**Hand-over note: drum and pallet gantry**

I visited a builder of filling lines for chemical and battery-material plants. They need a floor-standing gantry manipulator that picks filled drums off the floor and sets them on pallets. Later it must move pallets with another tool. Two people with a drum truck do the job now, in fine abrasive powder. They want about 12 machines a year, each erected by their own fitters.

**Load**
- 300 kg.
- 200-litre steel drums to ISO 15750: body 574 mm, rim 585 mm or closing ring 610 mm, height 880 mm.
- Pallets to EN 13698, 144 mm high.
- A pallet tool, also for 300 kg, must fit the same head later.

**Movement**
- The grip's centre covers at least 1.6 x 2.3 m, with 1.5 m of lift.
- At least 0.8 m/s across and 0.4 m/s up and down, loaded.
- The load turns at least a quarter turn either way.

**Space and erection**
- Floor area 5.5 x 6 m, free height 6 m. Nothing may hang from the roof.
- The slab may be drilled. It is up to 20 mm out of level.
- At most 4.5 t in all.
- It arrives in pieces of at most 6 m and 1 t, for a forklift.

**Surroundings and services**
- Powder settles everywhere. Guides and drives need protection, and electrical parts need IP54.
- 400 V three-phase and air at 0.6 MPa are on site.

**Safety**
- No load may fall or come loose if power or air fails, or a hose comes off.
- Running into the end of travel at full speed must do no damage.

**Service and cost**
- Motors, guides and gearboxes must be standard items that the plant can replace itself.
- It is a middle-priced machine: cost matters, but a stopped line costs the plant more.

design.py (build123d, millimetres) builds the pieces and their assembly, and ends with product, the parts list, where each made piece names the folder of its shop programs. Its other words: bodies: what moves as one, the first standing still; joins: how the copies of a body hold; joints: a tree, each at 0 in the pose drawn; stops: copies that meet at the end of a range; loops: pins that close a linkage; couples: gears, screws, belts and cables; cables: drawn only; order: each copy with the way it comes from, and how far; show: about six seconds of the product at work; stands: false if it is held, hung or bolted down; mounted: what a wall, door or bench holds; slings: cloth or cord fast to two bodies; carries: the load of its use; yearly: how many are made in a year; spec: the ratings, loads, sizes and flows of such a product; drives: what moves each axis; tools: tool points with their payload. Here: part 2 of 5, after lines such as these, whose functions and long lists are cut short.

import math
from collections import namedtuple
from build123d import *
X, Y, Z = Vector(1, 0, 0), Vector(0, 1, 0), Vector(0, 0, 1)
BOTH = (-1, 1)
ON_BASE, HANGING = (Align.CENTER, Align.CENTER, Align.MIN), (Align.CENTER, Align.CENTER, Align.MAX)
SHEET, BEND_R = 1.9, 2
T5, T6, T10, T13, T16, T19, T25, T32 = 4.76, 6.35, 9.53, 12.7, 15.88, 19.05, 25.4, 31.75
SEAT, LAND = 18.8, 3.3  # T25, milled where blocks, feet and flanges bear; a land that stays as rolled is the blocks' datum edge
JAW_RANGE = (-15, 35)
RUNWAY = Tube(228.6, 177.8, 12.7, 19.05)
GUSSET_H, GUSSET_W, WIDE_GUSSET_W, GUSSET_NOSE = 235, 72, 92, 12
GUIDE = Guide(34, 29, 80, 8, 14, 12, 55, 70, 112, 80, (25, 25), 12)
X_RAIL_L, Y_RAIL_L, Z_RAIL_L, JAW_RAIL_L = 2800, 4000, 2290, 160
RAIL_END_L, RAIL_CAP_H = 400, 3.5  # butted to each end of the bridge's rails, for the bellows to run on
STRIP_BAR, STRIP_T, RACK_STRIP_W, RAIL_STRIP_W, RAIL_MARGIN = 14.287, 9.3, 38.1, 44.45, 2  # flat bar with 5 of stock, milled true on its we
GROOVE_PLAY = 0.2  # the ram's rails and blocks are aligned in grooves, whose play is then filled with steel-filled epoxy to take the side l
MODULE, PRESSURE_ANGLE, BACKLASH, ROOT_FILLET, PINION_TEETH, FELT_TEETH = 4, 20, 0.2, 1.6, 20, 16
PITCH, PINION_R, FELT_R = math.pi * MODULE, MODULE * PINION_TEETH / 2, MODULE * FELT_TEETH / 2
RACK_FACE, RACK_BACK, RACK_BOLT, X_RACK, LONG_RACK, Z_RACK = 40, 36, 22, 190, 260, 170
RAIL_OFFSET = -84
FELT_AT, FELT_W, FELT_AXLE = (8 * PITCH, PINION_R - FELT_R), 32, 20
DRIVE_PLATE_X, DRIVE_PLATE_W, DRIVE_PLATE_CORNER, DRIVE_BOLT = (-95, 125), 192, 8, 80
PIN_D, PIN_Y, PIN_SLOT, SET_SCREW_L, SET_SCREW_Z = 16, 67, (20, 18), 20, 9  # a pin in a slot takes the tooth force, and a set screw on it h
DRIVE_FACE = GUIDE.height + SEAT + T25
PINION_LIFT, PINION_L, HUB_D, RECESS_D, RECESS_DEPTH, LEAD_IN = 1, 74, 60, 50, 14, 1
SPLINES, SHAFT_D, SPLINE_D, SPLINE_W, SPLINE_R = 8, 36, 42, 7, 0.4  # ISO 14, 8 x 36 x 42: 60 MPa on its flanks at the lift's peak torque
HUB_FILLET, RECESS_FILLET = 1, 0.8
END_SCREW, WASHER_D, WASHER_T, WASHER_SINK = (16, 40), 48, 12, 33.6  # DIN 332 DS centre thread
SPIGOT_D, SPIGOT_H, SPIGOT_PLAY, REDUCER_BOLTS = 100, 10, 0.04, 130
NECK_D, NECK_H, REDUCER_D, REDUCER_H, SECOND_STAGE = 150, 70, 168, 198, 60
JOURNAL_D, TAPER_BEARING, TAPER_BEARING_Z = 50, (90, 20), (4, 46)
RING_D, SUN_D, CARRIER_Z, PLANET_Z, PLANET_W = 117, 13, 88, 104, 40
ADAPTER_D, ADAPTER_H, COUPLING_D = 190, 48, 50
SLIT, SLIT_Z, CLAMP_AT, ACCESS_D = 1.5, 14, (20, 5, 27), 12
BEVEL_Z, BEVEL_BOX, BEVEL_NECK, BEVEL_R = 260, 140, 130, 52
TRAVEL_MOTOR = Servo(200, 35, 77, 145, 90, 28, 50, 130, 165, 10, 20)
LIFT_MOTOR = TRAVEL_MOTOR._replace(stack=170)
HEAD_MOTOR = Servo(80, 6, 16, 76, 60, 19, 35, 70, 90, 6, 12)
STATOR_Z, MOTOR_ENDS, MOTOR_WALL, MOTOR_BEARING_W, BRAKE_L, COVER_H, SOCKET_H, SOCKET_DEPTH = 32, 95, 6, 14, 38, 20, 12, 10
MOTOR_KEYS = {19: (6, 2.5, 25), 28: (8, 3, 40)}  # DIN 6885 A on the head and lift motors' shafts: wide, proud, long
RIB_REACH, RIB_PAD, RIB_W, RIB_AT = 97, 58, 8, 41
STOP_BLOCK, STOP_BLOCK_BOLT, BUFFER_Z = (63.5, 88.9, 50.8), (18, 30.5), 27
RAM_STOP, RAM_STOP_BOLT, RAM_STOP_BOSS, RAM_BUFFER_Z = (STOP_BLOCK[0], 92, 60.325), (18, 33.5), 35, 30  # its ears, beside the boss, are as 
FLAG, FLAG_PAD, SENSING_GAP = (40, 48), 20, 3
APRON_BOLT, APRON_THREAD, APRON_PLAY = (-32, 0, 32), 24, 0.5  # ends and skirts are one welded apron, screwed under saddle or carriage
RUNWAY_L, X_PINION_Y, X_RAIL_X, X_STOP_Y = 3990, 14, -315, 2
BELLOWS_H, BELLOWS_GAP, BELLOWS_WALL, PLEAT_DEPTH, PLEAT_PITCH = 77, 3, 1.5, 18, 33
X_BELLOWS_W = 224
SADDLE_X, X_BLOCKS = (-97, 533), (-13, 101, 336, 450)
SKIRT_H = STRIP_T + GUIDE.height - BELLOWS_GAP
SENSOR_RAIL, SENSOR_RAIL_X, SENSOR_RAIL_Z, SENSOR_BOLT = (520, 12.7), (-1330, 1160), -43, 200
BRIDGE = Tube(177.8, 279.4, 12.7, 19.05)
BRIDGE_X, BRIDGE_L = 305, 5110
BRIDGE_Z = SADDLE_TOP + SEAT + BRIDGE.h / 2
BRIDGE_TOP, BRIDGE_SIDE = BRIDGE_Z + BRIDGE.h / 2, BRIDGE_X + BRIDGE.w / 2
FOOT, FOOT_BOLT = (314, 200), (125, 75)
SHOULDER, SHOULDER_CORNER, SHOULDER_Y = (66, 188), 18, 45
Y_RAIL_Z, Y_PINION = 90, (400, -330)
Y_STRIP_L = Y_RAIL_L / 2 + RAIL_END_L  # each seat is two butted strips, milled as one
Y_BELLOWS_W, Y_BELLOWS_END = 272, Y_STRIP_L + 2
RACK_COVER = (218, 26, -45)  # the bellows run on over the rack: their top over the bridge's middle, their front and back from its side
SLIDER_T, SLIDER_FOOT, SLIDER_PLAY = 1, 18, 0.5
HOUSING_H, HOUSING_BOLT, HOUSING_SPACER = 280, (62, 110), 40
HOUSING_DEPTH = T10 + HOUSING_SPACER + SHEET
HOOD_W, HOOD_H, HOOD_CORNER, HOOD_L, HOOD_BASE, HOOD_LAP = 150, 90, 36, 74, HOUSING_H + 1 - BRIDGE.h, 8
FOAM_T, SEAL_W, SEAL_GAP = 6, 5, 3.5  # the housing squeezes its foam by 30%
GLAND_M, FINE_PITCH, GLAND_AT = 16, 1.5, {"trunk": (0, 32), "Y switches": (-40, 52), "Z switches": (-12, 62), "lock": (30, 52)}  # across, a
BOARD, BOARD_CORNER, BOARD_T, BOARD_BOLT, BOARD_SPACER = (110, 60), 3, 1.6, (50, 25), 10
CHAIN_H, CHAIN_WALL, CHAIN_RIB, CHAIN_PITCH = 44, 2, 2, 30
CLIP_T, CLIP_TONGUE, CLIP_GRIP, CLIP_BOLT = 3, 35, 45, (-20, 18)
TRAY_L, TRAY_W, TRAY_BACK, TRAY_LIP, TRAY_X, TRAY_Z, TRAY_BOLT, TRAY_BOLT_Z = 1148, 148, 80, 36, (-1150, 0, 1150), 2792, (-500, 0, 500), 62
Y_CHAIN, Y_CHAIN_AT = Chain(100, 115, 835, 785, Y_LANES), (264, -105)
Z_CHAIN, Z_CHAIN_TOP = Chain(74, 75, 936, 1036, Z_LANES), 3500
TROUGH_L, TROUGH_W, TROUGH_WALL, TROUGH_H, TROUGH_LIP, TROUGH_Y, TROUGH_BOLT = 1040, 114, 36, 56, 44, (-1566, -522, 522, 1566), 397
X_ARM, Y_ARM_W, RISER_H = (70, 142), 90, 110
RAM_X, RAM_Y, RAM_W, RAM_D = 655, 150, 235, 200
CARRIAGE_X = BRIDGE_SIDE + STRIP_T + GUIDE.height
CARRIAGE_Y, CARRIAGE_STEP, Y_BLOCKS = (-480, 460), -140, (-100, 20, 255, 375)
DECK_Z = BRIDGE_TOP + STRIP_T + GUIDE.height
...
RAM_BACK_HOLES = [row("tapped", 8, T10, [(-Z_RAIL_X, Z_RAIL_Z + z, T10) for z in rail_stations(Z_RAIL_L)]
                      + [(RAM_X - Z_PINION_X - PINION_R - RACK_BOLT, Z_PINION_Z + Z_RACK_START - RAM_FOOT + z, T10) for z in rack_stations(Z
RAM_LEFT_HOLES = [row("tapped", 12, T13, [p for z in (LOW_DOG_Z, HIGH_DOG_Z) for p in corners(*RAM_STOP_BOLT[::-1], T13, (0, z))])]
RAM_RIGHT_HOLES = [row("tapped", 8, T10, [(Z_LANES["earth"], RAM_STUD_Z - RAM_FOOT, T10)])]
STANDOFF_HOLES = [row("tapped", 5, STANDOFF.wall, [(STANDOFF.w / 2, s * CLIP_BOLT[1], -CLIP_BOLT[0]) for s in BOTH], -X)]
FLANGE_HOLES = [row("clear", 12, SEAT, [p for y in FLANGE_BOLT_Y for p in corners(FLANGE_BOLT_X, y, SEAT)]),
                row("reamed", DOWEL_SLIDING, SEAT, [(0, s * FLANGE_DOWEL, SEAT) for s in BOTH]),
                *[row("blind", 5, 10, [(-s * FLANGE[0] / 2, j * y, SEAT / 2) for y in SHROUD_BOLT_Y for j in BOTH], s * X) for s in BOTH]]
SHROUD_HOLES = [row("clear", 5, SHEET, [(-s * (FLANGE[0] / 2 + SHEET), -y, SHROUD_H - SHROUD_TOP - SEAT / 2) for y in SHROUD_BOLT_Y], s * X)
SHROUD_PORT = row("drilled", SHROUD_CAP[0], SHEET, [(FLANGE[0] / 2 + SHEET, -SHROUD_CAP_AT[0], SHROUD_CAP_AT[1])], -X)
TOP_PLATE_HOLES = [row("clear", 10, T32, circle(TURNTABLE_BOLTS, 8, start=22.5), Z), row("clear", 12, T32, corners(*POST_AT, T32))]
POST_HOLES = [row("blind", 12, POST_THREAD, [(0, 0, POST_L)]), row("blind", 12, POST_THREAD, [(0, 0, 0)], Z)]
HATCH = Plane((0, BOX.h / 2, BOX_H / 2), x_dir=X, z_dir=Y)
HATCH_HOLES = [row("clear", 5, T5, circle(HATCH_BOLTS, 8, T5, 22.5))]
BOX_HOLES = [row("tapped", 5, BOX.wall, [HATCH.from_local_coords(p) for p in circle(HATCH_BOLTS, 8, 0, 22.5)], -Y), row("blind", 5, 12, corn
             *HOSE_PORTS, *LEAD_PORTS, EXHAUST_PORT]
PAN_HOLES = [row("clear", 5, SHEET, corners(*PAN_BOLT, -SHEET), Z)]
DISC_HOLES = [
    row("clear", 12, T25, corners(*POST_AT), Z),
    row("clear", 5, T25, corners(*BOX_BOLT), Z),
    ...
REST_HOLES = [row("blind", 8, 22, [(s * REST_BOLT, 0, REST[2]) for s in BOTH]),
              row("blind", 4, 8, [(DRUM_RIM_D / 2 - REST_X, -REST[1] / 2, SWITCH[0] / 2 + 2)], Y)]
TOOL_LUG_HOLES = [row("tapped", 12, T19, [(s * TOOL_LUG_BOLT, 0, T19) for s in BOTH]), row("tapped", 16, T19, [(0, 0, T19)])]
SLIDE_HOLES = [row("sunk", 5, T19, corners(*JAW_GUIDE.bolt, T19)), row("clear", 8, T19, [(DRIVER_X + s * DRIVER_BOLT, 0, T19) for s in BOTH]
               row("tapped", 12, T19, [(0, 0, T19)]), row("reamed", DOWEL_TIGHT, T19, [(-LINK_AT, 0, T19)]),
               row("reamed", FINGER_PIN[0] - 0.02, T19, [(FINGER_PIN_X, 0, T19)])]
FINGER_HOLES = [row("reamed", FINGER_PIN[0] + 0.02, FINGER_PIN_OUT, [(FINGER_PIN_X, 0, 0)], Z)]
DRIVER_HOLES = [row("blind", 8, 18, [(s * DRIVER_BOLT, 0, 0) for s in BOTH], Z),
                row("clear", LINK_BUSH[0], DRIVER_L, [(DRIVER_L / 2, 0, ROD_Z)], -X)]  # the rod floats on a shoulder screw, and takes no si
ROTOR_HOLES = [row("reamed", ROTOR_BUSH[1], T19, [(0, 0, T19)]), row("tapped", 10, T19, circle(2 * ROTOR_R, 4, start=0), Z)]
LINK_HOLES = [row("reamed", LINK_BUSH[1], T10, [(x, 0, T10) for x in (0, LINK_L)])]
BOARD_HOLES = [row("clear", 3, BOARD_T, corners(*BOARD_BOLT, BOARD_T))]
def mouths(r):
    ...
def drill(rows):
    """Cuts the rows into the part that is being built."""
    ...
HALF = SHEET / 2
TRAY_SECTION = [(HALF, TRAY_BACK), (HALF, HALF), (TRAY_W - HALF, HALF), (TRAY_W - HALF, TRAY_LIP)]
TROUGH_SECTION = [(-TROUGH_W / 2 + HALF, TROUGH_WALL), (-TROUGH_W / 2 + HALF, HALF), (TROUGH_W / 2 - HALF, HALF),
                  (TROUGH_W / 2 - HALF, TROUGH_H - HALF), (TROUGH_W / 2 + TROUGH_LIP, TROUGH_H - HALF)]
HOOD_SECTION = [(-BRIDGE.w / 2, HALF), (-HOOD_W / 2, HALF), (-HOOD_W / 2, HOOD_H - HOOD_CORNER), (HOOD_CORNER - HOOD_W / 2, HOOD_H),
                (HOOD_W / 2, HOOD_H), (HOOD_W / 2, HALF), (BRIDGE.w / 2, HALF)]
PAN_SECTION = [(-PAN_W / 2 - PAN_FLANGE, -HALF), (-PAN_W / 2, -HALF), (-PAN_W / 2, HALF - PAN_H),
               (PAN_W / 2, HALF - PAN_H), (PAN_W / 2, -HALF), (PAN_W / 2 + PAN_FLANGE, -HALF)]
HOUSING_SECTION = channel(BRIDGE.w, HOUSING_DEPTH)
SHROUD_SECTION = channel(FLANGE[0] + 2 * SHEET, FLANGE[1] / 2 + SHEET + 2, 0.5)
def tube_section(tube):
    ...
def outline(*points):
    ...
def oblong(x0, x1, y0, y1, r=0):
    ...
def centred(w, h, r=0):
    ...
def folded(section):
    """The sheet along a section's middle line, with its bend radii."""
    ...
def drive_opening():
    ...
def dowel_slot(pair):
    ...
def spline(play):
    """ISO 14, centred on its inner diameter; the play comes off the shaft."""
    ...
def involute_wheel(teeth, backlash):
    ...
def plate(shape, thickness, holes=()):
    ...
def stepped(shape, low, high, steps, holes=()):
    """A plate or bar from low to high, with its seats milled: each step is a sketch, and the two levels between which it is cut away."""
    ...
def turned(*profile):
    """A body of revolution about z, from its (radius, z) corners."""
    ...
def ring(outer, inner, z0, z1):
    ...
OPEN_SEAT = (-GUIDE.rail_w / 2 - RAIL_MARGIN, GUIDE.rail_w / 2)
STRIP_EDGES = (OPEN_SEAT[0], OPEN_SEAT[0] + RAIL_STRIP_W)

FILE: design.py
GROOVED_SEAT = [s * (GUIDE.rail_w + GROOVE_PLAY) / 2 for s in BOTH]


def rail_strip(length, edges, seat, holes):
    """The rail's middle is y = 0; what stands beside its seat is its datum shoulder."""
    return stepped(oblong(-length / 2, length / 2, *edges), 0, STRIP_BAR, [(oblong(-length, length, *seat), STRIP_T, STRIP_BAR)], holes)


def rack_strip(teeth, holes):
    return plate(oblong(0, teeth * PITCH, -RACK_STRIP_W / 2, RACK_STRIP_W / 2), STRIP_T, holes)


def make_runway_rail_strip():
    return rail_strip(X_RAIL_L, STRIP_EDGES, OPEN_SEAT, X_RAIL_STRIP_HOLES)


def make_bridge_rail_strip():
    return rail_strip(Y_STRIP_L, STRIP_EDGES, OPEN_SEAT, Y_RAIL_STRIP_HOLES)


def make_ram_rail_strip():
    return rail_strip(Z_RAIL_L, [s * RAIL_STRIP_W / 2 for s in BOTH], GROOVED_SEAT, Z_RAIL_STRIP_HOLES)


def make_runway_rack_strip():
    return rack_strip(X_RACK, X_RACK_STRIP_HOLES)


def make_rack_strip():
    """Half of the seat of the bridge's rack."""
    return rack_strip(LONG_RACK // 2, RACK_STRIP_HOLES)


def make_ram_rack_strip():
    return rack_strip(Z_RACK, Z_RACK_STRIP_HOLES)


def make_sensor_rail():
    return plate(centred(*SENSOR_RAIL), T6, SENSOR_RAIL_HOLES)


def make_stop_block():
    return plate(centred(*STOP_BLOCK[:2]), STOP_BLOCK[2], STOP_BLOCK_HOLES)


def make_chain_tray():
    with BuildPart() as part:
        extrude(Plane.YZ * folded(TRAY_SECTION), amount=TRAY_L / 2, dir=X, both=True)
        drill(TRAY_HOLES)
    return part.part


# ---- Saddles and the rack drive
SADDLE_Y = [s * RUNWAY.w / 2 - X_PINION_Y for s in BOTH]
SADDLE_LAND = (SADDLE_X[0] + T25 + APRON_PLAY, SADDLE_X[1] - T25 - APRON_PLAY, RAIL_OFFSET + GUIDE.block_w / 2, SADDLE_Y[1] - T6 - APRON_PLAY)


def saddle_outline():
    return oblong(*SADDLE_X, *SADDLE_Y) - drive_opening()


def make_saddle_plate():
    return stepped(saddle_outline(), -LAND, SEAT, [(oblong(*SADDLE_X, *SADDLE_Y) - oblong(*SADDLE_LAND), -LAND, 0)], SADDLE_HOLES)


def make_saddle_skirt():
    return plate(oblong(SADDLE_X[0] + T25, SADDLE_X[1] - T25, -SKIRT_H, 0), T6)


def make_saddle_end():
    """Wipes past rail and rack, takes the bellows and meets the buffer."""
    with BuildPart() as part:
        with BuildSketch():
            add(oblong(*SADDLE_Y, -SKIRT_H, 0))
            add(oblong(RAIL_OFFSET + STRIP_EDGES[0] - 3, RAIL_OFFSET + STRIP_EDGES[1] + 3, -2 * SKIRT_H, GUIDE.rail_h + 3 - GUIDE.height, 3), mode=Mode.SUBTRACT)
            add(oblong(PINION_R - MODULE - 3, PINION_R + RACK_BACK + 3, -2 * SKIRT_H, RACK_FACE + 3 - GUIDE.height, 3), mode=Mode.SUBTRACT)
        extrude(amount=T25)
        drill(SADDLE_END_HOLES)
    return part.part


def make_switch_flag():
    """Its edge at y = 0 passes the switch's face."""
    return plate(oblong(-FLAG[0] / 2, FLAG[0] / 2, 0, FLAG[1], 2), T10)


def make_flag_pad():
    return plate(oblong(-FLAG[0] / 2, FLAG[0] / 2, FLAG[1] - FLAG_PAD, FLAG[1], 2), T6)


def make_chain_riser():
    return plate(oblong(CLIP_TONGUE - X_ARM[0], CLIP_TONGUE, -RISER_H, 0), T6)


def make_saddle_chain_arm():
    return plate(oblong(CLIP_TONGUE - X_ARM[0], CLIP_TONGUE, 0, X_ARM[1]), T10, X_ARM_HOLES)


def pin_slot():
    with BuildSketch() as shape:
        with Locations((0, PIN_Y)):
            SlotOverall(PIN_SLOT[0], PIN_SLIDING, rotation=90)
    return shape.sketch


def make_drive_plate():
    with BuildPart() as part:
        with BuildSketch() as shape:
            add(oblong(*DRIVE_PLATE_X, -DRIVE_PLATE_W / 2, DRIVE_PLATE_W / 2))
            chamfer(shape.vertices(), DRIVE_PLATE_CORNER)
            Circle(SPIGOT_D / 2, mode=Mode.SUBTRACT)
        extrude(amount=T25)
        chamfer(part.edges().filter_by(GeomType.CIRCLE).sort_by(Axis.Z)[-1], LEAD_IN)
        extrude(pin_slot(), amount=PIN_SLOT[1], mode=Mode.SUBTRACT)
        drill(DRIVE_PLATE_HOLES)
    return part.part


def make_pinion():
    # Its flanks stay as hobbed and case-hardened, for the shop has no gear grinder; the backlash is set to suit
    with BuildPart() as part:
        extrude(involute_wheel(PINION_TEETH, BACKLASH), amount=RACK_FACE, dir=Z)
        add(turned((0, RACK_FACE), (HUB_D / 2, RACK_FACE), (HUB_D / 2, PINION_L - LEAD_IN), (HUB_D / 2 - LEAD_IN, PINION_L), (0, PINION_L)))
        add(turned((0, 0), (RECESS_D / 2, 0), (RECESS_D / 2, RECESS_DEPTH), (SHAFT_D / 2, RECESS_DEPTH), (SHAFT_D / 2, PINION_L - LEAD_IN),
                   (SHAFT_D / 2 + LEAD_IN, PINION_L), (0, PINION_L)), mode=Mode.SUBTRACT)
        for d, z, r in ((HUB_D, RACK_FACE, HUB_FILLET), (RECESS_D, RECESS_DEPTH, RECESS_FILLET)):
            fillet([e for e in part.edges().filter_by(GeomType.CIRCLE) if abs(e.radius - d / 2) + abs(e.arc_center.Z - z) < 0.01], r)
        extrude(spline(0), amount=PINION_L, mode=Mode.SUBTRACT)
    return part.part


def make_end_washer():
    """Countersunk for ISO 10642 M16."""
    hole = CLEARANCE[END_SCREW[0]] / 2
    return turned((WASHER_SINK / 2, 0), (WASHER_D / 2 - LEAD_IN, 0), (WASHER_D / 2, LEAD_IN), (WASHER_D / 2, WASHER_T), (hole, WASHER_T), (hole, WASHER_SINK / 2 - hole))


# ---- Bridge
def make_bridge_beam():
    with BuildPart() as part:
        extrude(Plane.XZ * tube_section(BRIDGE), amount=BRIDGE_L / 2, both=True)
        drill(BRIDGE_HOLES)
    return part.part


def make_bridge_foot():
    return plate(centred(*FOOT, 6) - dowel_slot(BRIDGE_FOOT_HOLES[1]), SEAT, BRIDGE_FOOT_HOLES)


def make_shoulder():
    w, h = SHOULDER
    return plate(outline((0, 0), (w, 0), (w, h - SHOULDER_CORNER), (w - 2 * SHOULDER_CORNER, h), (0, h)), T13)


def make_bridge_cap():
    return plate(centred(BRIDGE.w - 8, BRIDGE.h - 8, BRIDGE.r - 4), T6)


def housing_outline(inset, r):
    """The inside of housing and hood, seen along the bridge, drawn in by inset."""
    wide, narrow, low = BRIDGE.w / 2 - SHEET - inset, HOOD_W / 2 - HALF - inset, 1 + SHEET - BRIDGE.h / 2 + inset
    ledge, knee = BRIDGE.h / 2 + HOOD_BASE - inset, HOOD_CORNER - (2 - math.sqrt(2)) * (HALF + inset)
    top = ledge + HOOD_H - HALF
    with BuildSketch() as shape:
        add(outline((-wide, low), (wide, low), (wide, ledge), (narrow, ledge), (narrow, top), (knee - narrow, top), (-narrow, top - knee), (-narrow, ledge), (-wide, ledge)))
        fillet(shape.vertices(), r)
    return shape.sketch


def make_board_plate():
    """Closes the bridge's front end; carries the board and the glands of its cables."""
    return plate(housing_outline(SEAL_GAP, BEND_R), T10, BOARD_PLATE_HOLES)


def make_housing_seal():
    with BuildPart() as part:
        extrude(housing_outline(SEAL_GAP - SEAL_W, BEND_R + SHEET / 2), amount=FOAM_T, dir=Z)
        extrude(housing_outline(SEAL_GAP, BEND_R), amount=FOAM_T, dir=Z, mode=Mode.SUBTRACT)
    return part.part


def make_bellows_plate():
    w, h, (top, front, back) = Y_BELLOWS_W / 2 + 1, BELLOWS_H + 1, RACK_COVER
    with BuildPart() as part:
        with BuildSketch():
            add(outline((0, -w), (h, -w), (h, w), (front + 1, w), (front + 1, top + 1), (back - 1, top + 1), (back - 1, 0), (0, 0)))
            add(oblong(-BRIDGE.w, 0, -BRIDGE.h, BRIDGE.h / 2, BRIDGE.r), mode=Mode.SUBTRACT)
        extrude(amount=T6)
    return part.part


def make_housing():
    """Covers the distribution board."""
    with BuildPart() as part:
        extrude(Pos(0, 0, 1 - BRIDGE.h / 2) * folded(HOUSING_SECTION), amount=HOUSING_H, dir=Z)
        drill(HOUSING_HOLES)
    return part.part


def make_hood_front():
    """Set back in the hood, and lapped behind the housing's face."""
    foot = BRIDGE.h / 2 + HOOD_BASE - HOOD_LAP
    return plate(housing_outline(0, BEND_R) & oblong(HALF - HOOD_W / 2, HOOD_W / 2 - HALF, foot, foot + 2 * HOOD_H), SHEET)


def make_hood():
    with BuildPart() as part:
        extrude(Plane.XZ * folded(HOOD_SECTION), amount=HOOD_L, dir=Y)
    return part.part


def make_housing_floor():
    return plate(oblong(SHEET - BRIDGE.w / 2, BRIDGE.w / 2 - SHEET, SHEET - HOUSING_DEPTH, 0, BEND_R), SHEET)


def make_chain_trough():
    """Guides the bridge's chain; its lip lies over the rack, and under the edge of the bellows."""
    with BuildPart() as part:
        extrude(Plane.YZ * folded(TROUGH_SECTION), amount=TROUGH_L / 2, dir=X, both=True)
        drill(TROUGH_HOLES)
    return part.part


def make_distribution_board():
    return plate(centred(*BOARD, BOARD_CORNER), BOARD_T, BOARD_HOLES)


# ---- Carriage
CARRIAGE_H = (-Y_BELLOWS_W / 2, CARRIAGE_TOP - BRIDGE_Z)
CARRIAGE_CHANNELS = [(CARRIAGE_H[0], GUIDE.block_w / 2 - Y_RAIL_Z), (Y_RAIL_Z - GUIDE.block_w / 2 - 1, Y_BELLOWS_W / 2 + 1)]  # the lower blocks lie against the land
CARRIAGE_REBATES = [sorted((y, y - s * (T25 + APRON_PLAY))) for s, y in zip(BOTH, CARRIAGE_Y)]


def carriage_outline():
    (front, back), (low, top), deck = CARRIAGE_Y, CARRIAGE_H, DECK_Z - BRIDGE_Z
    return outline((front, low), (back, low), (back, top), (CARRIAGE_STEP, top), (CARRIAGE_STEP, deck), (front, deck))


def make_carriage_plate():
    """Milled inside for blocks and apron, and outside for the cheeks' feet."""
    inside = [oblong(*CARRIAGE_Y, *zs) for zs in CARRIAGE_CHANNELS] + [oblong(*ys, *CARRIAGE_H) for ys in CARRIAGE_REBATES]
    outside = oblong(CARRIAGE_STEP, CARRIAGE_Y[1], *CARRIAGE_H)
    return stepped(carriage_outline(), -LAND, SEAT + LAND, [*[(seat, -LAND, 0) for seat in inside], (outside, SEAT, SEAT + LAND)], CARRIAGE_HOLES)


def make_carriage_end():
    """Wipes past rails and trough, takes the bellows and meets the buffer."""
    face, low, top, back = CARRIAGE_X - BRIDGE_SIDE, CARRIAGE_H[0], RACK_COVER[0] + 1, RACK_COVER[2] - 1
    lip = BRIDGE.h / 2 + TROUGH_H + BELLOWS_GAP
    with BuildPart() as part:
        with BuildSketch():
            add(outline((BELLOWS_GAP, low), (face, low), (face, top), (back, top), (back, lip), (BELLOWS_GAP, lip)))
            with Locations(*[(0, s * Y_RAIL_Z - sum(STRIP_EDGES) / 2) for s in BOTH]):
                RectangleRounded(2 * (STRIP_T + GUIDE.rail_h + 3), RAIL_STRIP_W + 6, 3, mode=Mode.SUBTRACT)
        extrude(amount=T25)
        drill(CARRIAGE_END_HOLES)
    return part.part


def make_carriage_cover():
    """Roofs the rack from the deck to the rear end."""
    back, inner, front, rear = RACK_COVER[2] - 1, CARRIAGE_X - LAND - BRIDGE_SIDE, Y_PINION[1] + DECK_X[1], CARRIAGE_REBATES[1][0]
    return plate(outline((back, front), (inner + T25, front), (inner + T25, CARRIAGE_STEP), (inner, CARRIAGE_STEP), (inner, rear), (back, rear)), T5)


def make_carriage_skirt():
    return plate(oblong(BELLOWS_GAP, CARRIAGE_X - BRIDGE_SIDE, CARRIAGE_Y[0] + T25, CARRIAGE_Y[1] - T25), T5)


def make_carriage_deck():
    with BuildPart() as part:
        with BuildSketch():
            add(oblong(*DECK_X, -DECK_W / 2, DECK_W / 2, 8))
            add(drive_opening(), mode=Mode.SUBTRACT)
        extrude(amount=SEAT)
        drill(DECK_HOLES)
    return part.part


BLOCK_GROOVE = [RAIL_OFFSET + s * (GUIDE.block_w + GROOVE_PLAY) / 2 for s in BOTH]


def cheek(shape, holes):
    """x runs along the ram and y away from the carriage; z = 0 is the floor of the blocks' groove."""
    half, start = CHEEK_SEAT
    return stepped(shape, -CHEEK_GROOVE, CHEEK_BACK, [(oblong(-CHEEK_H, CHEEK_H, *BLOCK_GROOVE), -CHEEK_GROOVE, 0),
                                                      (oblong(-half, half, start, CHEEK_H, CHEEK_SEAT_R), SEAT, CHEEK_BACK)], holes)


def front_cheek_outline():
    return oblong(Z_PINION_Z - FRAME_Z[0] - FRAME_SILL, CHEEK_H / 2, HEEL, FRONT_CHEEK_X - Z_PINION_X) - Pos(*LOCK_AT) * Circle(LOCK_NOSE / 2)


def rear_cheek_outline():
    return oblong(-CHEEK_H / 2, CHEEK_H / 2, HEEL, REAR_CHEEK_X - Z_PINION_X) - drive_opening()


def make_front_cheek():
    return cheek(front_cheek_outline(), FRONT_CHEEK_HOLES)


def make_rear_cheek():
    return cheek(rear_cheek_outline(), REAR_CHEEK_HOLES)


def make_cheek_foot():
    """Foot, cheek and ribs are one bracket, milled square after welding. Only the rear one is dowelled; the front one is bolted where its blocks hold it."""
    return plate(oblong(-CHEEK_H / 2, CHEEK_H / 2, *CHEEK_FOOT, 6) - dowel_slot(CHEEK_FOOT_HOLES[1]), CHEEK_FOOT_T, CHEEK_FOOT_HOLES)


def make_cheek_rib():
    """Its heel is clipped to clear the cheek's weld."""
    (a, b), nose = RIB, GUSSET_NOSE
    return plate(outline((nose, 0), (a, 0), (a, nose), (nose, b), (0, b), (0, nose)), T13)


def make_stop_lug():
    return plate(centred(*STOP_BLOCK[:2]), STOP_BLOCK[2], STOP_BLOCK_HOLES[:1])


def make_carriage_chain_arm():
    return plate(oblong(-CLIP_TONGUE, Y_ARM_W - CLIP_TONGUE, Y_CHAIN_AT[0] - CARRIAGE_X - SEAT / 2, Y_CHAIN.w / 2 + CLIP_T, 4), T10, CARRIAGE_ARM_HOLES)


FRONT_CHEEK_Y = RAM_Y - RAM_D / 2 - GUIDE.height - CHEEK_BACK
FRAME_W = Z_CHAIN_X + CHAIN_H / 2 + CLIP_T - FRAME_X


def make_cable_frame():
    """Carries the head's cables round the ram to their chain, and guards the motor's plug."""
    height = FRAME_Z[1] - FRAME_Z[0]
    with BuildPart() as part:
        with BuildSketch():
            add(oblong(0, FRAME_W, 0, height, 4))
            add(oblong(FRAME_BAR, FRAME_W - FRAME_BAR, FRAME_SILL, height - FRAME_BAR, 12), mode=Mode.SUBTRACT)
        extrude(amount=T13)
        drill(FRAME_HOLES)
    return part.part


def make_frame_chain_arm():
    return plate(oblong(CLIP_GRIP - Z_ARM_H, CLIP_GRIP, FRONT_CHEEK_Y - T13 - 6 - RAM_Y, Z_CHAIN.w / 2 + CLIP_T, 4), T10, ARM_HOLES)


# ---- Ram
def make_ram_front():
    with BuildPart() as part:
        with BuildSketch():
            add(oblong(-RAM_W / 2, RAM_W / 2, 0, RAM_L))
            with Locations(*[(WINDOW_X, WINDOW_Z + k * WINDOW_PITCH) for k in range(WINDOW_COUNT)]):
                RectangleRounded(*WINDOW, 6, mode=Mode.SUBTRACT)
        extrude(amount=T10)
        drill(RAM_FRONT_HOLES)
    return part.part


def make_ram_back():
    return plate(oblong(-RAM_W / 2, RAM_W / 2, 0, RAM_L), T10, RAM_BACK_HOLES)


def make_ram_left_wall():
    return plate(oblong(-RAM_INNER, RAM_INNER, 0, RAM_L), T13, RAM_LEFT_HOLES)


def make_ram_right_wall():
    with BuildPart() as part:
        with BuildSketch():
            add(oblong(-RAM_INNER, RAM_INNER, 0, RAM_L))
            with Locations((0, RAM_PORT_Z - RAM_FOOT)):
                SlotOverall(*RAM_PORT, mode=Mode.SUBTRACT)
        extrude(amount=T10)
        drill(RAM_RIGHT_HOLES)
    return part.part


def make_ram_cap():
    return plate(centred(2 * RAM_SIDE - T10, 2 * RAM_INNER + T10, 4), T5)


def make_chain_standoff():
    with BuildPart() as part:
        extrude(Pos(0, 0, CLIP_TONGUE - STANDOFF_L) * tube_section(STANDOFF), amount=STANDOFF_L)
        drill(STANDOFF_HOLES)
    return part.part

RAM_STOP_EARS = [sorted((s * RAM_STOP_BOSS / 2, s * RAM_STOP[1] / 2)) for s in BOTH]


def make_ram_stop_block():
    """Its boss holds the buffer; its ears take the screws and trip the switch."""
    ears = [(oblong(-RAM_STOP[0], RAM_STOP[0], *ys), STOP_BLOCK[2], RAM_STOP[2]) for ys in RAM_STOP_EARS]
    return stepped(centred(*RAM_STOP[:2]), 0, RAM_STOP[2], ears, RAM_STOP_HOLES)


def make_ram_flange():
    with BuildPart() as part:
        with BuildSketch():
            RectangleRounded(*FLANGE, 6)
            RectangleRounded(*FLANGE_WINDOW, 6, mode=Mode.SUBTRACT)
            add(dowel_slot(FLANGE_HOLES[1]), mode=Mode.SUBTRACT)
        extrude(amount=SEAT)
        drill(FLANGE_HOLES)
    return part.part


def make_shroud():
    """Half of the black block round the head's reducer."""
    with BuildPart() as part:
        extrude(folded(SHROUD_SECTION), amount=SHROUD_H, dir=Z)
        drill([*SHROUD_HOLES, SHROUD_PORT])
    return part.part


# ---- Head
def make_top_plate():
    with BuildPart() as part:
        with BuildSketch():
            RectangleRounded(*TOP_PLATE, TOP_PLATE_R)
            Circle(TURNTABLE_SPIGOT[0] / 2, mode=Mode.SUBTRACT)
        extrude(amount=T32)
        chamfer(part.faces().sort_by(Axis.Z)[-1].inner_wires()[0].edges(), LEAD_IN)
        drill(TOP_PLATE_HOLES)
    return part.part


def make_post():
    with BuildPart() as part:
        Cylinder(POST_D / 2, POST_L, align=ON_BASE)
        chamfer(part.edges().filter_by(GeomType.CIRCLE), LEAD_IN)
        drill(POST_HOLES)
    return part.part


def jaw_slot():
    near, far = [JAW_R + DRIVER_X + JAW_RANGE[k] + s * (DRIVER_L / 2 + DRIVER_PLAY) for k, s in enumerate(BOTH)]
    return oblong(near, far, -DRIVER_W / 2 - DRIVER_PLAY, DRIVER_W / 2 + DRIVER_PLAY, 7)


def make_head_disc():
    with BuildPart() as part:
        with BuildSketch():
            Circle(DISC_D / 2)
            for angle in JAW_ANGLES:
                add(jaw_slot(), rotation=angle, mode=Mode.SUBTRACT)
        extrude(amount=T25)
        drill(DISC_HOLES)
    return part.part


def make_valve_box():
    """Keeps dust off the valves and the board, which are reached through the hand hole."""
    with BuildPart() as part:
        extrude(tube_section(BOX), amount=BOX_H)
        with Locations(HATCH):
            Cylinder(HAND_HOLE_D / 2, BOX.wall + 1, align=HANGING, mode=Mode.SUBTRACT)
            add(ring(O_RING[0] + 2 * GROOVE[0], O_RING[0], -GROOVE[1], 0), mode=Mode.SUBTRACT)
        drill(BOX_HOLES)
    return part.part


def make_hatch():
    with BuildPart() as part:
        Cylinder(HATCH_D / 2, T5, align=ON_BASE)
        drill(HATCH_HOLES)
    return part.part


def make_box_gasket():
    return plate(tube_section(BOX), FOAM_T)


def make_shaft_membrane():
    """Shuts the reducer's hollow shaft; hose and cable are pushed in through the slits."""
    x, y = MEMBRANE_HOLE_AT
    with BuildPart() as part:
        with BuildSketch():
            Circle(MEMBRANE_D / 2)
            for s in BOTH:
                with Locations((x, s * y)):
                    Circle(MEMBRANE_HOLE / 2, mode=Mode.SUBTRACT)
                add(oblong(x - MEMBRANE_SLIT / 2, x + MEMBRANE_SLIT / 2, *sorted((s * y, s * MEMBRANE_D))), mode=Mode.SUBTRACT)
        extrude(amount=MEMBRANE_T)
    return part.part


def make_stiffener():
    """It also guards the jaws' rotor."""
    with BuildPart() as part:
        extrude(Plane.YZ * folded(PAN_SECTION), amount=PAN_L / 2, dir=X, both=True)
        extrude(Plane.XZ * centred(PAN_NOTCH[0], 2 * PAN_NOTCH[1], 6), amount=PAN_W, both=True, mode=Mode.SUBTRACT)
        drill(PAN_HOLES)
    return part.part


def make_rim_rest():
    """Stands on the drum's rim, and sets the height of the fingers' lips."""
    return plate(centred(*REST[:2]), REST[2], REST_HOLES)


def make_tool_lug():
    return plate(centred(*TOOL_LUG), T19, TOOL_LUG_HOLES)


def make_jaw_slide():
    """Drawn underside up, with the finger's seat at the origin."""
    with BuildPart() as part:
        extrude(oblong(*SLIDE_X, -SLIDE_W / 2, SLIDE_W / 2), amount=T19)
        with Locations((0, 0, T19)):
            Hole(FINGER_SPIGOT[0] / 2, FINGER_SPIGOT[1] + 0.5)
        chamfer(part.edges().filter_by(GeomType.CIRCLE).sort_by(Axis.Z)[-1], LEAD_IN / 2)
        drill(SLIDE_HOLES)
    return part.part


def make_jaw_driver():
    return plate(centred(DRIVER_L, DRIVER_W), DRIVER_H, DRIVER_HOLES)


def make_jaw_rotor():
    with BuildPart() as part:
        with BuildSketch():
            Circle(ROTOR_HUB / 2)
            for turn in (0, 90):
                SlotCenterToCenter(2 * ROTOR_R, LINK_W, rotation=turn)
        extrude(amount=T19)
        drill(ROTOR_HOLES)
    return part.part


def make_jaw_link():
    with BuildPart() as part:
        with BuildSketch():
            SlotCenterPoint((LINK_L / 2, 0), (LINK_L, 0), LINK_W)
        extrude(amount=T10)
        drill(LINK_HOLES)
    return part.part


FINGER_SEAT = FINGER_SPIGOT[0] / 2 - 0.1
FINGER_BORE = 20


def make_finger():
    """The lip, milled to the drum's curve, passes under its rim, so the load hangs by form."""
    bore, lip, top = CLEARANCE[12] / 2, FINGER_L - LIP_H, -FINGER_SPIGOT[1]
    blank = turned((bore, top), (FINGER_SEAT - LEAD_IN, top), (FINGER_SEAT, top + LEAD_IN), (FINGER_SEAT, 0), (FINGER_D / 2, 0), (FINGER_D / 2, lip),
                   (LIP_D / 2, lip), (LIP_D / 2, FINGER_L - LIP_CHAMFER), (LIP_D / 2 - LIP_CHAMFER, FINGER_L), (FINGER_BORE / 2, FINGER_L),
                   (FINGER_BORE / 2, FINGER_L - FINGER_SINK), (bore, FINGER_L - FINGER_SINK))
    with BuildPart() as part:
        add(blank)
        with Locations((-JAW_R, 0, lip - 1)):
            Cylinder(DRUM_D / 2, LIP_H + 2, align=ON_BASE, mode=Mode.SUBTRACT)
        drill(FINGER_HOLES)
    return part.part


# ---- Bought: guides and racks
def rail_section(guide, play=0):
    w, h, waist = guide.rail_w / 2 + play, guide.rail_h + play, guide.rail_w / 10
    side = [(w, 0), (w, 0.25 * h), (w - waist, 0.4 * h), (w - waist, 0.55 * h), (w, 0.7 * h), (w, 0.92 * h), (w - 0.08 * h, h)]
    return Plane.YZ * outline(*side, *[(-y, z) for y, z in reversed(side)])


def rail_seats(length, guide=GUIDE):
    return row("clear", guide.screw, guide.rail_h, [(x, 0, guide.rail_h - guide.sink_depth) for x in rail_stations(length, guide)])


def make_rail(length, guide=GUIDE):
    with BuildPart() as part:
        extrude(rail_section(guide), amount=length / 2, dir=X, both=True)
        with Locations(*[(x, 0, guide.rail_h) for x in rail_stations(length, guide)]):
            CounterBoreHole(CLEARANCE[guide.screw] / 2, guide.sink / 2, guide.sink_depth, guide.rail_h + 1)
    return part.part


def make_rail_cap():
    r = GUIDE.sink / 2 + 0.02
    return turned((0, -RAIL_CAP_H), (r - 0.5, -RAIL_CAP_H), (r, 0.5 - RAIL_CAP_H), (r, 0), (0, 0))


def block_threads(guide):
    return row("blind", guide.screw, guide.thread_depth, corners(*guide.bolt, guide.height))


def make_block(guide=GUIDE):
    """With its ball returns, oil reservoirs and end wipers."""
    under = guide.height * 0.14
    with BuildPart() as part:
        with Locations((0, 0, under)):
            Box(guide.body_l, guide.block_w, guide.height - under, align=ON_BASE)
            Box(guide.block_l, guide.block_w - 2, guide.height - under - 1, align=ON_BASE)
        extrude(rail_section(guide, 0.08), amount=guide.block_l, dir=X, both=True, mode=Mode.SUBTRACT)
        with Locations(*mouths(block_threads(guide))):
            Hole(guide.screw / 2, guide.thread_depth)
    return part.part


def rack_seats(teeth):
    return row("sunk", 8, RACK_FACE, [(x, RACK_BOLT, RACK_FACE) for x in rack_stations(teeth)])


def make_rack(teeth):
    """Its pitch line is the x axis, and it starts in the middle of a gap."""
    # A rack this long is laid as lengths of about a metre, butted with a gauge; it is drawn as one
    lean, root = math.tan(math.radians(PRESSURE_ANGLE)), 1.25 * MODULE
    flanks = [((k + 0.5) * PITCH + s * (PITCH / 4 + y * lean), y) for k in range(teeth) for s, y in ((-1, root), (-1, -MODULE), (1, -MODULE), (1, root))]
    return plate(outline((0, root), *flanks, (teeth * PITCH, root), (teeth * PITCH, RACK_BACK), (0, RACK_BACK)), RACK_FACE, [rack_seats(teeth)])


FELT_Z = (RACK_FACE - FELT_W) / 2
FELT_STUD, OILER = 12, (32, 38)


def make_felt_wheel():
    with BuildPart() as part:
        extrude(Pos(0, 0, FELT_Z) * involute_wheel(FELT_TEETH, 2 * BACKLASH), amount=FELT_W, dir=Z)
        Hole(6.1)
    return part.part


def make_felt_axle():
    seat, top = GUIDE.height + SEAT, FELT_Z + FELT_W + 0.2
    return turned((0, FELT_Z - 2.2), (FELT_AXLE / 2, FELT_Z - 2.2), (FELT_AXLE / 2, FELT_Z - 0.2), (6, FELT_Z - 0.2), (6, top), (FELT_AXLE / 2, top),
                  (FELT_AXLE / 2, seat), (5, seat), (5, seat + FELT_STUD), (0, seat + FELT_STUD))


def make_oiler():
    d, h = OILER
    return turned((0, -FELT_STUD), (5, -FELT_STUD), (5, 0), (9, 0), (9, 8), (d / 2, 14), (d / 2, h - 3), (d / 2 - 3, h), (0, h))


# ---- Bought: planetary reducers, about their output axis, with z = 0 on the mounting face
SHAFT_SHOULDER = PINION_LIFT + PINION_L - DRIVE_FACE
SHAFT_END = PINION_LIFT + RECESS_DEPTH + 0.5 - DRIVE_FACE
REDUCER_THREADS = row("blind", 10, 20, circle(REDUCER_BOLTS, 4), Z)
SHAFT_THREAD = row("blind", END_SCREW[0], 36, [(0, 0, SHAFT_END)], Z)
ADAPTER_THREADS = row("blind", 10, 20, circle(TRAVEL_MOTOR.bolts, 4, ADAPTER_H))
CLAMP_SEAT = row("clear", 6, CLAMP_AT[1], [CLAMP_AT], -Y)
CLAMP_THREAD = row("tapped", 6, 15, [(CLAMP_AT[0], -SLIT / 2, CLAMP_AT[2])], -Y)
ACCESS = row("drilled", ACCESS_D, ADAPTER_D / 2, [(CLAMP_AT[0], math.sqrt(ADAPTER_D ** 2 / 4 - CLAMP_AT[0] ** 2) - 2, CLAMP_AT[2])], -Y)
BEVEL_INPUT = Location((0, 0, BEVEL_Z), (90, 0, 0)) * Pos(0, 0, BEVEL_NECK)


def plain_threads(*rows):
    for r in rows:
        with Locations(*mouths(r)):
            Hole(r.size / 2, r.depth)


def reducer_shell(height):
    spigot, seat, lip = (SPIGOT_D - SPIGOT_PLAY) / 2, TAPER_BEARING[0] / 2, JOURNAL_D / 2 + 0.1
    return turned((lip, -SPIGOT_H), (spigot - LEAD_IN, -SPIGOT_H), (spigot, LEAD_IN - SPIGOT_H), (spigot, 0), (NECK_D / 2, 0), (NECK_D / 2, NECK_H),
                  (NECK_D / 2 - 6, NECK_H), (NECK_D / 2 - 6, NECK_H + 8), (REDUCER_D / 2 - 3, NECK_H + 8), (REDUCER_D / 2, NECK_H + 11),
                  (REDUCER_D / 2, PLANET_Z + 10), (REDUCER_D / 2 - 1.5, PLANET_Z + 12), (REDUCER_D / 2, PLANET_Z + 14), (REDUCER_D / 2, height),
                  (COUPLING_D / 2 + 0.1, height), (COUPLING_D / 2 + 0.1, height - 20), (RING_D / 2, height - 20), (RING_D / 2, CARRIER_Z - 4),
                  (seat, CARRIER_Z - 4), (seat, TAPER_BEARING_Z[0]), (lip, TAPER_BEARING_Z[0]))


def make_reducer_housing(extra=0):
    with BuildPart() as part:
        add(reducer_shell(REDUCER_H + extra))
        plain_threads(REDUCER_THREADS)
    return part.part


def make_bevel_housing():
    with BuildPart() as part:
        add(reducer_shell(BEVEL_Z - BEVEL_BOX / 2))
        extrude(Pos(0, 0, BEVEL_Z - BEVEL_BOX / 2) * oblong(-BEVEL_BOX / 2, BEVEL_BOX / 2, -BEVEL_NECK, BEVEL_BOX / 2, 14), amount=BEVEL_BOX)
        with Locations((0, 0, BEVEL_Z)):
            Box(2 * BEVEL_R + 12, 2 * BEVEL_R + 12, 2 * BEVEL_R + 12, mode=Mode.SUBTRACT)
            Cylinder(COUPLING_D / 2 + 0.1, BEVEL_BOX, align=HANGING, mode=Mode.SUBTRACT)
            Cylinder(COUPLING_D / 2 + 0.1, BEVEL_BOX, rotation=(90, 0, 0), align=ON_BASE, mode=Mode.SUBTRACT)
        plain_threads(REDUCER_THREADS)
    return part.part


def make_reducer_bearing():
    return ring(TAPER_BEARING[0], JOURNAL_D + 0.06, 0, TAPER_BEARING[1])


def planets(z):
    """Three planets on their pins, teeth left off."""
    with Locations((0, 0, z)):
        with PolarLocations((RING_D + SUN_D) / 4, 3):
            Cylinder((RING_D - SUN_D) / 4 - 0.5, PLANET_W, align=ON_BASE)
            Cylinder(9, 6)


def make_reducer_output(kind="coaxial"):
    """Shaft, carrier and planets, with the stage before them: a second carrier or a bevel wheel."""
    shaft = SHAFT_D / 2 - 0.01
    with BuildPart() as part:
        add(turned((0, SHAFT_END), (shaft - LEAD_IN, SHAFT_END), (shaft, SHAFT_END + LEAD_IN), (shaft, SHAFT_SHOULDER), (JOURNAL_D / 2, SHAFT_SHOULDER),
                   (JOURNAL_D / 2, CARRIER_Z), (RING_D / 2 - 3, CARRIER_Z), (RING_D / 2 - 3, PLANET_Z - 2), (0, PLANET_Z - 2)))
        planets(PLANET_Z)
        if kind == "two-stage":
            second = PLANET_Z + SECOND_STAGE
            add(turned((0, PLANET_Z - 2), (SUN_D / 2, PLANET_Z - 2), (SUN_D / 2, second - 14), (RING_D / 2 - 3, second - 14), (RING_D / 2 - 3, second - 2), (0, second - 2)))
            planets(second)
        if kind == "bevel":
            low = BEVEL_Z - BEVEL_R
            add(turned((0, PLANET_Z - 2), (SUN_D / 2, PLANET_Z - 2), (SUN_D / 2, PLANET_Z + PLANET_W + 4), (JOURNAL_D / 2, PLANET_Z + PLANET_W + 4),
                       (JOURNAL_D / 2, low), (BEVEL_R - 1, low), (BEVEL_R - 19, low + 18), (0, low + 18)))
        extrude(Pos(0, 0, SHAFT_SHOULDER) * spline(0.02), amount=SHAFT_END + LEAD_IN - SHAFT_SHOULDER, dir=Z)
        plain_threads(SHAFT_THREAD)
    return part.part


def make_reducer_input(bevel=False, keyed=False):
    """The clamp hub on the motor's shaft, with the sun or the bevel pinion; z = 0 under the adapter."""
    bore, floor, top = TRAVEL_MOTOR.shaft / 2, ADAPTER_H - TRAVEL_MOTOR.shaft_l - 2, ADAPTER_H - 8
    hub = [(COUPLING_D / 2, top), (bore, top), (bore, floor), (0, floor)]
    back, sun = BEVEL_R - BEVEL_NECK, PLANET_Z - REDUCER_H
    with BuildPart() as part:
        if bevel:
            add(turned((0, back - 18), (BEVEL_R - 19, back - 18), (BEVEL_R - 1, back), (COUPLING_D / 2, back), *hub))
        else:
            add(turned((0, sun - 1), (SUN_D / 2, sun - 1), (SUN_D / 2, sun + PLANET_W + 4), (COUPLING_D / 2, sun + PLANET_W + 4), *hub))
        with Locations((COUPLING_D / 2, 0, SLIT_Z)):
            Box(COUPLING_D, SLIT, top, align=ON_BASE, mode=Mode.SUBTRACT)
            Box(COUPLING_D, COUPLING_D, SLIT, mode=Mode.SUBTRACT)
        with Locations(*mouths(CLAMP_SEAT)):
            Cylinder(CLEARANCE[6] / 2, CLAMP_SEAT.depth, align=HANGING, mode=Mode.SUBTRACT)
            Cylinder(ACCESS_D / 2 - 0.6, COUPLING_D / 2, align=ON_BASE, mode=Mode.SUBTRACT)
        with Locations(*mouths(CLAMP_THREAD)):
            Cylinder(CLAMP_THREAD.size / 2, COUPLING_D / 2, align=HANGING, mode=Mode.SUBTRACT)
        if keyed:
            add(motor_key(LIFT_MOTOR, floor, top, 0.3), rotation=(0, 0, 180), mode=Mode.SUBTRACT)
    return part.part


def make_adapter():
    with BuildPart() as part:
        add(turned((COUPLING_D / 2 + 6, 0), (ADAPTER_D / 2 - 6, 0), (ADAPTER_D / 2, 6), (ADAPTER_D / 2, ADAPTER_H), (TRAVEL_MOTOR.spigot / 2 + LEAD_IN, ADAPTER_H),
                   (TRAVEL_MOTOR.spigot / 2, ADAPTER_H - LEAD_IN), (TRAVEL_MOTOR.spigot / 2, ADAPTER_H - 5), (COUPLING_D / 2 + 6, ADAPTER_H - 5)))
        plain_threads(ADAPTER_THREADS)
        with Locations(*mouths(ACCESS)):
            Cylinder(ACCESS_D / 2, ACCESS.depth, align=HANGING, mode=Mode.SUBTRACT)
            Cylinder(ACCESS_D / 2 + 2, ACCESS_D, align=ON_BASE, mode=Mode.SUBTRACT)
    return part.part


def make_sealing_plug():
    return turned((0, -8), (ACCESS_D / 2 - 0.5, -8), (ACCESS_D / 2 + 0.8, -6), (ACCESS_D / 2 + 0.8, 0), (ACCESS_D / 2 + 1.5, 0), (ACCESS_D / 2 + 1.5, 1.5), (0, 2))


# ---- Bought: servomotors, with z = 0 on the flange
def motor_length(m):
    return m.stack + MOTOR_ENDS


def motor_room(m):
    return m.core - 2 * MOTOR_WALL


def motor_bearings(m):
    return 4, STATOR_Z + m.stack + 6


def motor_seats(m):
    return row("clear", m.screw, m.block, circle(m.bolts, 4, m.block))


def side_socket(m):
    return row("blind", m.socket, SOCKET_DEPTH, [(0, m.flange / 2, m.block / 2)], -Y)


def end_socket(m):
    return row("blind", m.socket, SOCKET_DEPTH, [(0, 0, motor_length(m) + COVER_H + SOCKET_H)])


def make_motor_frame(m):
    length, room, seat, (front, rear) = motor_length(m), motor_room(m) / 2, m.shaft + 2, motor_bearings(m)
    with BuildPart() as part:
        with BuildSketch() as block:
            Rectangle(m.flange, m.flange)
            chamfer(block.vertices(), m.corner)
        extrude(amount=m.block)
        with BuildSketch():
            Circle(m.core / 2)
            if m is not HEAD_MOTOR:
                for turn in (0, 90):
                    RectangleRounded(2 * RIB_REACH - 8, RIB_PAD, 8, rotation=turn)
                    with Locations(*[Rot(Z=turn) * Pos(0, s * RIB_AT) for s in BOTH]):
                        Rectangle(2 * RIB_REACH, RIB_W)
        extrude(amount=length)
        add(ring(m.spigot - SPIGOT_PLAY, m.shaft, -4, 0))
        add(turned((0, -4), (m.shaft / 2 + 1.2, -4), (m.shaft / 2 + 1.2, front), (seat, front), (seat, STATOR_Z - 10), (room, STATOR_Z - 10), (room, rear),
                   (seat, rear), (seat, rear + MOTOR_BEARING_W), (room, rear + MOTOR_BEARING_W), (room, length), (0, length)), mode=Mode.SUBTRACT)
        drill([motor_seats(m)])
        if m is not HEAD_MOTOR:
            plain_threads(side_socket(m), row("blind", 14, 4, [(26, -m.flange / 2, m.block / 3)], Y))
    return part.part


def make_motor_stator(m):
    return ring(motor_room(m), 0.62 * motor_room(m) + 1.5, STATOR_Z - 6, STATOR_Z + m.stack + 2)


ROTOR_THREAD = row("blind", 6, 16, [(0, 0, -HEAD_MOTOR.shaft_l)], Z)  # DIN 332 DS
INPUT_SEAT = row("clear", 6, 8, [(0, 0, -HEAD_MOTOR.shaft_l - 8)], Z)


def motor_key(m, z0, z1, play=0):
    width, proud, _ = MOTOR_KEYS[m.shaft]
    return Pos(0, 0, z0) * plate(oblong(0, m.shaft / 2 + proud + play, -width / 2, width / 2), z1 - z0)


def make_motor_rotor(m):
    journal, core, end = m.shaft / 2 + 1, 0.31 * motor_room(m), motor_length(m) + 8
    with BuildPart() as part:
        add(turned((0, -m.shaft_l), (m.shaft / 2 - LEAD_IN, -m.shaft_l), (m.shaft / 2, LEAD_IN - m.shaft_l), (m.shaft / 2, -5), (journal, -5), (journal, STATOR_Z),
                   (core, STATOR_Z), (core, STATOR_Z + m.stack - 4), (journal, STATOR_Z + m.stack - 4), (journal, end - 10), (5, end - 10), (5, end), (0, end)))
        if m is not TRAVEL_MOTOR:
            add(motor_key(m, 2 - m.shaft_l, 2 - m.shaft_l + MOTOR_KEYS[m.shaft][2]), rotation=(0, 0, -90 * (m is LIFT_MOTOR)))
        if m is HEAD_MOTOR:
            plain_threads(ROTOR_THREAD)
    return part.part


def make_motor_bearing(m):
    return ring(2 * m.shaft + 4, m.shaft + 2.06, 0, MOTOR_BEARING_W)


def make_motor_brake(m):
    start = motor_bearings(m)[1] + MOTOR_BEARING_W
    return ring(motor_room(m), m.shaft + 2.4, start, start + BRAKE_L)


def make_motor_encoder(m):
    return ring(0.6 * m.core, 10.2, motor_length(m) + 2, motor_length(m) + COVER_H - 4)


def make_motor_cover(m):
    z, r = motor_length(m), m.core / 2
    with BuildPart() as part:
        add(turned((r - MOTOR_WALL, z), (r, z), (r, z + COVER_H - 8), (r - 8, z + COVER_H), (0.42 * r, z + COVER_H), (0.38 * r, z + COVER_H + SOCKET_H),
                   (0, z + COVER_H + SOCKET_H), (0, z + COVER_H - 4), (r - 10, z + COVER_H - 4), (r - MOTOR_WALL, z + COVER_H - 10)))
        plain_threads(end_socket(m))
    return part.part


def make_plug(size, thread):
    """A keyed angle plug for power, brake and encoder; its cable leaves along +x."""
    d, length, height = size
    with BuildPart() as part:
        add(turned((0, 1 - SOCKET_DEPTH), (thread / 2, 1 - SOCKET_DEPTH), (thread / 2, 0), (0.42 * d, 0), (0.42 * d, height), (0, height)))
        with Locations((0, 0, height)):
            Cylinder(d / 2, length, rotation=(0, 90, 0))
    return part.part


# ---- Bought: the head's hollow cycloidal reducer, with z = 0 on its top face
TURNTABLE_THREADS = row("blind", 12, 20, [(p.X, p.Y, 0) for p in FLANGE_HOLES[0].points])
HEAD_MOTOR_THREADS = row("blind", 6, 18, circle(HEAD_MOTOR.bolts, 4, about=(HEAD_MOTOR_X, 0)))
OUTPUT_THREADS = row("blind", 10, 18, circle(TURNTABLE_BOLTS, 8, -TURNTABLE_H, 22.5), Z)
TURNTABLE_BEARING_Z = (-118, -76)


def make_turntable_case():
    seat, low = TURNTABLE_BEARING[0] / 2, 10 - TURNTABLE_H
    with BuildPart() as part:
        extrude(centred(FLANGE[0] - 6, FLANGE[1] - 6, 10), amount=-TURNTABLE_FLANGE_T)
        add(turned((seat, -TURNTABLE_FLANGE_T), (TURNTABLE_D / 2, -TURNTABLE_FLANGE_T), (TURNTABLE_D / 2, low), (TURNTABLE_OUT / 2 + 0.2, low),
                   (TURNTABLE_OUT / 2 + 0.2, TURNTABLE_BEARING_Z[0]), (seat, TURNTABLE_BEARING_Z[0])))
        Hole(TURNTABLE_BORE / 2 + 2.2, TURNTABLE_FLANGE_T)
        with Locations((HEAD_MOTOR_X, 0)):
            CounterBoreHole(HEAD_PINION_D / 2 + 2, HEAD_MOTOR.spigot / 2, 5, TURNTABLE_FLANGE_T)
        plain_threads(TURNTABLE_THREADS, HEAD_MOTOR_THREADS, row("reamed", DOWEL_TIGHT, 20, [(p.X, p.Y, 0) for p in FLANGE_HOLES[1].points]))
    return part.part


def make_turntable_output():
    """Carrier, cycloid discs and centre gear as one, round the tube for the cables."""
    bore, spigot, gear = TURNTABLE_BORE / 2, (TURNTABLE_SPIGOT[0] - SPIGOT_PLAY) / 2, -HEAD_MOTOR_X - HEAD_PINION_D / 2 - 0.5
    low = -TURNTABLE_H - TURNTABLE_SPIGOT[1]
    with BuildPart() as part:
        add(turned((bore, low), (spigot - LEAD_IN, low), (spigot, low + LEAD_IN), (spigot, -TURNTABLE_H), (TURNTABLE_OUT / 2, -TURNTABLE_H), (TURNTABLE_OUT / 2, -50),
                   (gear, -50), (gear, -26), (bore + 2, -26), (bore + 2, -6), (bore, -6)))
        plain_threads(OUTPUT_THREADS)
    return part.part


def make_turntable_bearing():
    return ring(TURNTABLE_BEARING[0], TURNTABLE_OUT + 0.06, 0, TURNTABLE_BEARING[1])


def make_turntable_input():
    floor, tip = -HEAD_MOTOR.shaft_l, INPUT_SEAT.points[0].Z
    with BuildPart() as part:
        add(turned((0, tip), (HEAD_PINION_D / 2, tip), (HEAD_PINION_D / 2, -8), (HEAD_MOTOR.shaft / 2, -8), (HEAD_MOTOR.shaft / 2, floor), (0, floor)))
        add(motor_key(HEAD_MOTOR, floor, 0, 0.3), mode=Mode.SUBTRACT)
        drill([INPUT_SEAT])
    return part.part


# ---- Bought: air
ROD_END = JAW_R + DRIVER_X - DRIVER_L / 2 - CYLINDER_R
PISTON_X = -sum(JAW_RANGE) / 2
CYLINDER_SEATS = row("clear", 6, CYLINDER_W, corners(*CYLINDER_BOLT, CYLINDER_W / 2))
ROD_THREAD = row("blind", 10, 20, [(ROD_END, 0, 0)], -X)
VALVE_SEATS = row("clear", 5, 10, [(0, s * VALVE_BOLT, 10) for s in BOTH])
FITTING = (12, 14)


def make_cylinder_barrel():
    """Its rod lock lets the jaw shut, and lets it open only while the opening port has pressure."""
    with BuildPart() as part:
        extrude(Plane.YZ * centred(CYLINDER_W, CYLINDER_W, 1), amount=CYLINDER_L / 2, both=True)
        extrude(Plane.YZ * centred(ROD_LOCK[0], ROD_LOCK[0], 8), amount=CYLINDER_L / 2 + ROD_LOCK[1])
        with Locations(*[(s * CYLINDER_PORT, 0, CYLINDER_W / 2) for s in BOTH]):
            Cylinder(FITTING[0] / 2, FITTING[1], align=ON_BASE)
        with Locations((0, 0, CYLINDER_W / 2)):
            Box(JAW_RANGE[1] - JAW_RANGE[0] + 20, 8, 5, align=ON_BASE)  # position sensor
        Cylinder(CYLINDER_BORE / 2, PISTON_L + JAW_RANGE[1] - JAW_RANGE[0], rotation=(0, 90, 0), mode=Mode.SUBTRACT)
        Cylinder(ROD_D / 2 + 0.05, CYLINDER_L, rotation=(0, 90, 0), align=ON_BASE, mode=Mode.SUBTRACT)
        drill([CYLINDER_SEATS])
    return part.part


def make_cylinder_rod():
    with BuildPart() as part:
        with Locations((PISTON_X, 0, 0)):
            Cylinder(CYLINDER_BORE / 2 - 0.05, PISTON_L, rotation=(0, 90, 0))
            Cylinder(ROD_D / 2, ROD_END - PISTON_X, rotation=(0, 90, 0), align=ON_BASE)
        plain_threads(ROD_THREAD)
    return part.part


def make_valve_block():
    with BuildPart() as part:
        extrude(centred(VALVE[0], VALVE[1], 4), amount=VALVE[2])
        extrude(centred(VALVE[0] / 2, 2 * VALVE_BOLT + 18, 4), amount=VALVE_SEATS.depth)
        with Locations((0, 0, VALVE[2]), *[p for y in VALVE_PORT_Y for p in corners(VALVE_PORT_X, y, VALVE[2])]):
            Cylinder(FITTING[0] / 2, FITTING[1], align=ON_BASE)
        with Locations((-VALVE[0] / 2, 0, EXHAUST_Z)):
            Cylinder(FITTING[0] / 2, FITTING[1], rotation=(0, -90, 0), align=ON_BASE)
        drill([VALVE_SEATS])
    return part.part


def make_silencer():
    """z = 0 is the wall's outer face; the exhaust hose plugs in behind it."""
    (d, length), bore, tail = SILENCER, HOSE_D / 2, -BOX.wall - FITTING[1]
    with BuildPart() as part:
        with BuildSketch():
            RegularPolygon(d / 2 + 1, 6, major_radius=False)
            Circle(bore, mode=Mode.SUBTRACT)
        extrude(amount=6)
        add(turned((bore, tail), (FITTING[0] / 2, tail), (FITTING[0] / 2, -BOX.wall), (GLAND_M / 2, -BOX.wall), (GLAND_M / 2, 0), (d / 2, 0),
                   (d / 2 - 2, length), (0, length), (0, length - 3), (bore, length - 3)))
    return part.part


# ---- Bought: bellows, chains, buffers and electrics
def runway_cover(inset):
    w, h = X_BELLOWS_W / 2 - inset, BELLOWS_H - inset
    return [(-w, BELLOWS_GAP), (-w, h), (w, h), (w, BELLOWS_GAP)]


def bridge_cover(inset):
    w, h, top, front = Y_BELLOWS_W / 2 - inset, BELLOWS_H - inset, RACK_COVER[0] - inset, RACK_COVER[1] - inset
    return [(-w, BELLOWS_GAP), (-w, h), (w, h), (w, front), (top, front), (top, RACK_COVER[2])]


def bellows_slider():
    """A plastic frame in a fold: it hooks into the waists of both rails, and passes over the stop block."""
    edge = Y_BELLOWS_W / 2 - 1
    slider = Plane.YZ * (oblong(-edge, edge, SLIDER_FOOT, BELLOWS_H - 1) - centred(STOP_BLOCK[1] + 6, 2 * STOP_BLOCK[2] + 6))
    return slider - [Pos(0, s * Y_RAIL_Z, STRIP_T) * rail_section(GUIDE, SLIDER_PLAY) for s in BOTH]


def make_bellows(ends, cover, slider=None):
    """Pleats along x, open toward -z."""
    # A fold opens to 30 and closes to 3, and on the bridge each has a slider; fewer folds and sliders are drawn
    length = ends[1] - ends[0]
    folds = 2 * round(length / PLEAT_PITCH)
    pleats = [outline(*cover(inset), *reversed(cover(inset + BELLOWS_WALL))) for inset in (0, PLEAT_DEPTH)]
    with BuildPart() as part:
        loft([Plane.YZ.offset(k * length / folds) * pleats[k % 2] for k in range(folds + 1)], ruled=True)
        if slider:
            extrude([(Pos(k * length / folds - SLIDER_T / 2, 0, 0) * slider).face() for k in range(4, folds, 8)], amount=SLIDER_T, dir=X)
    return part.part
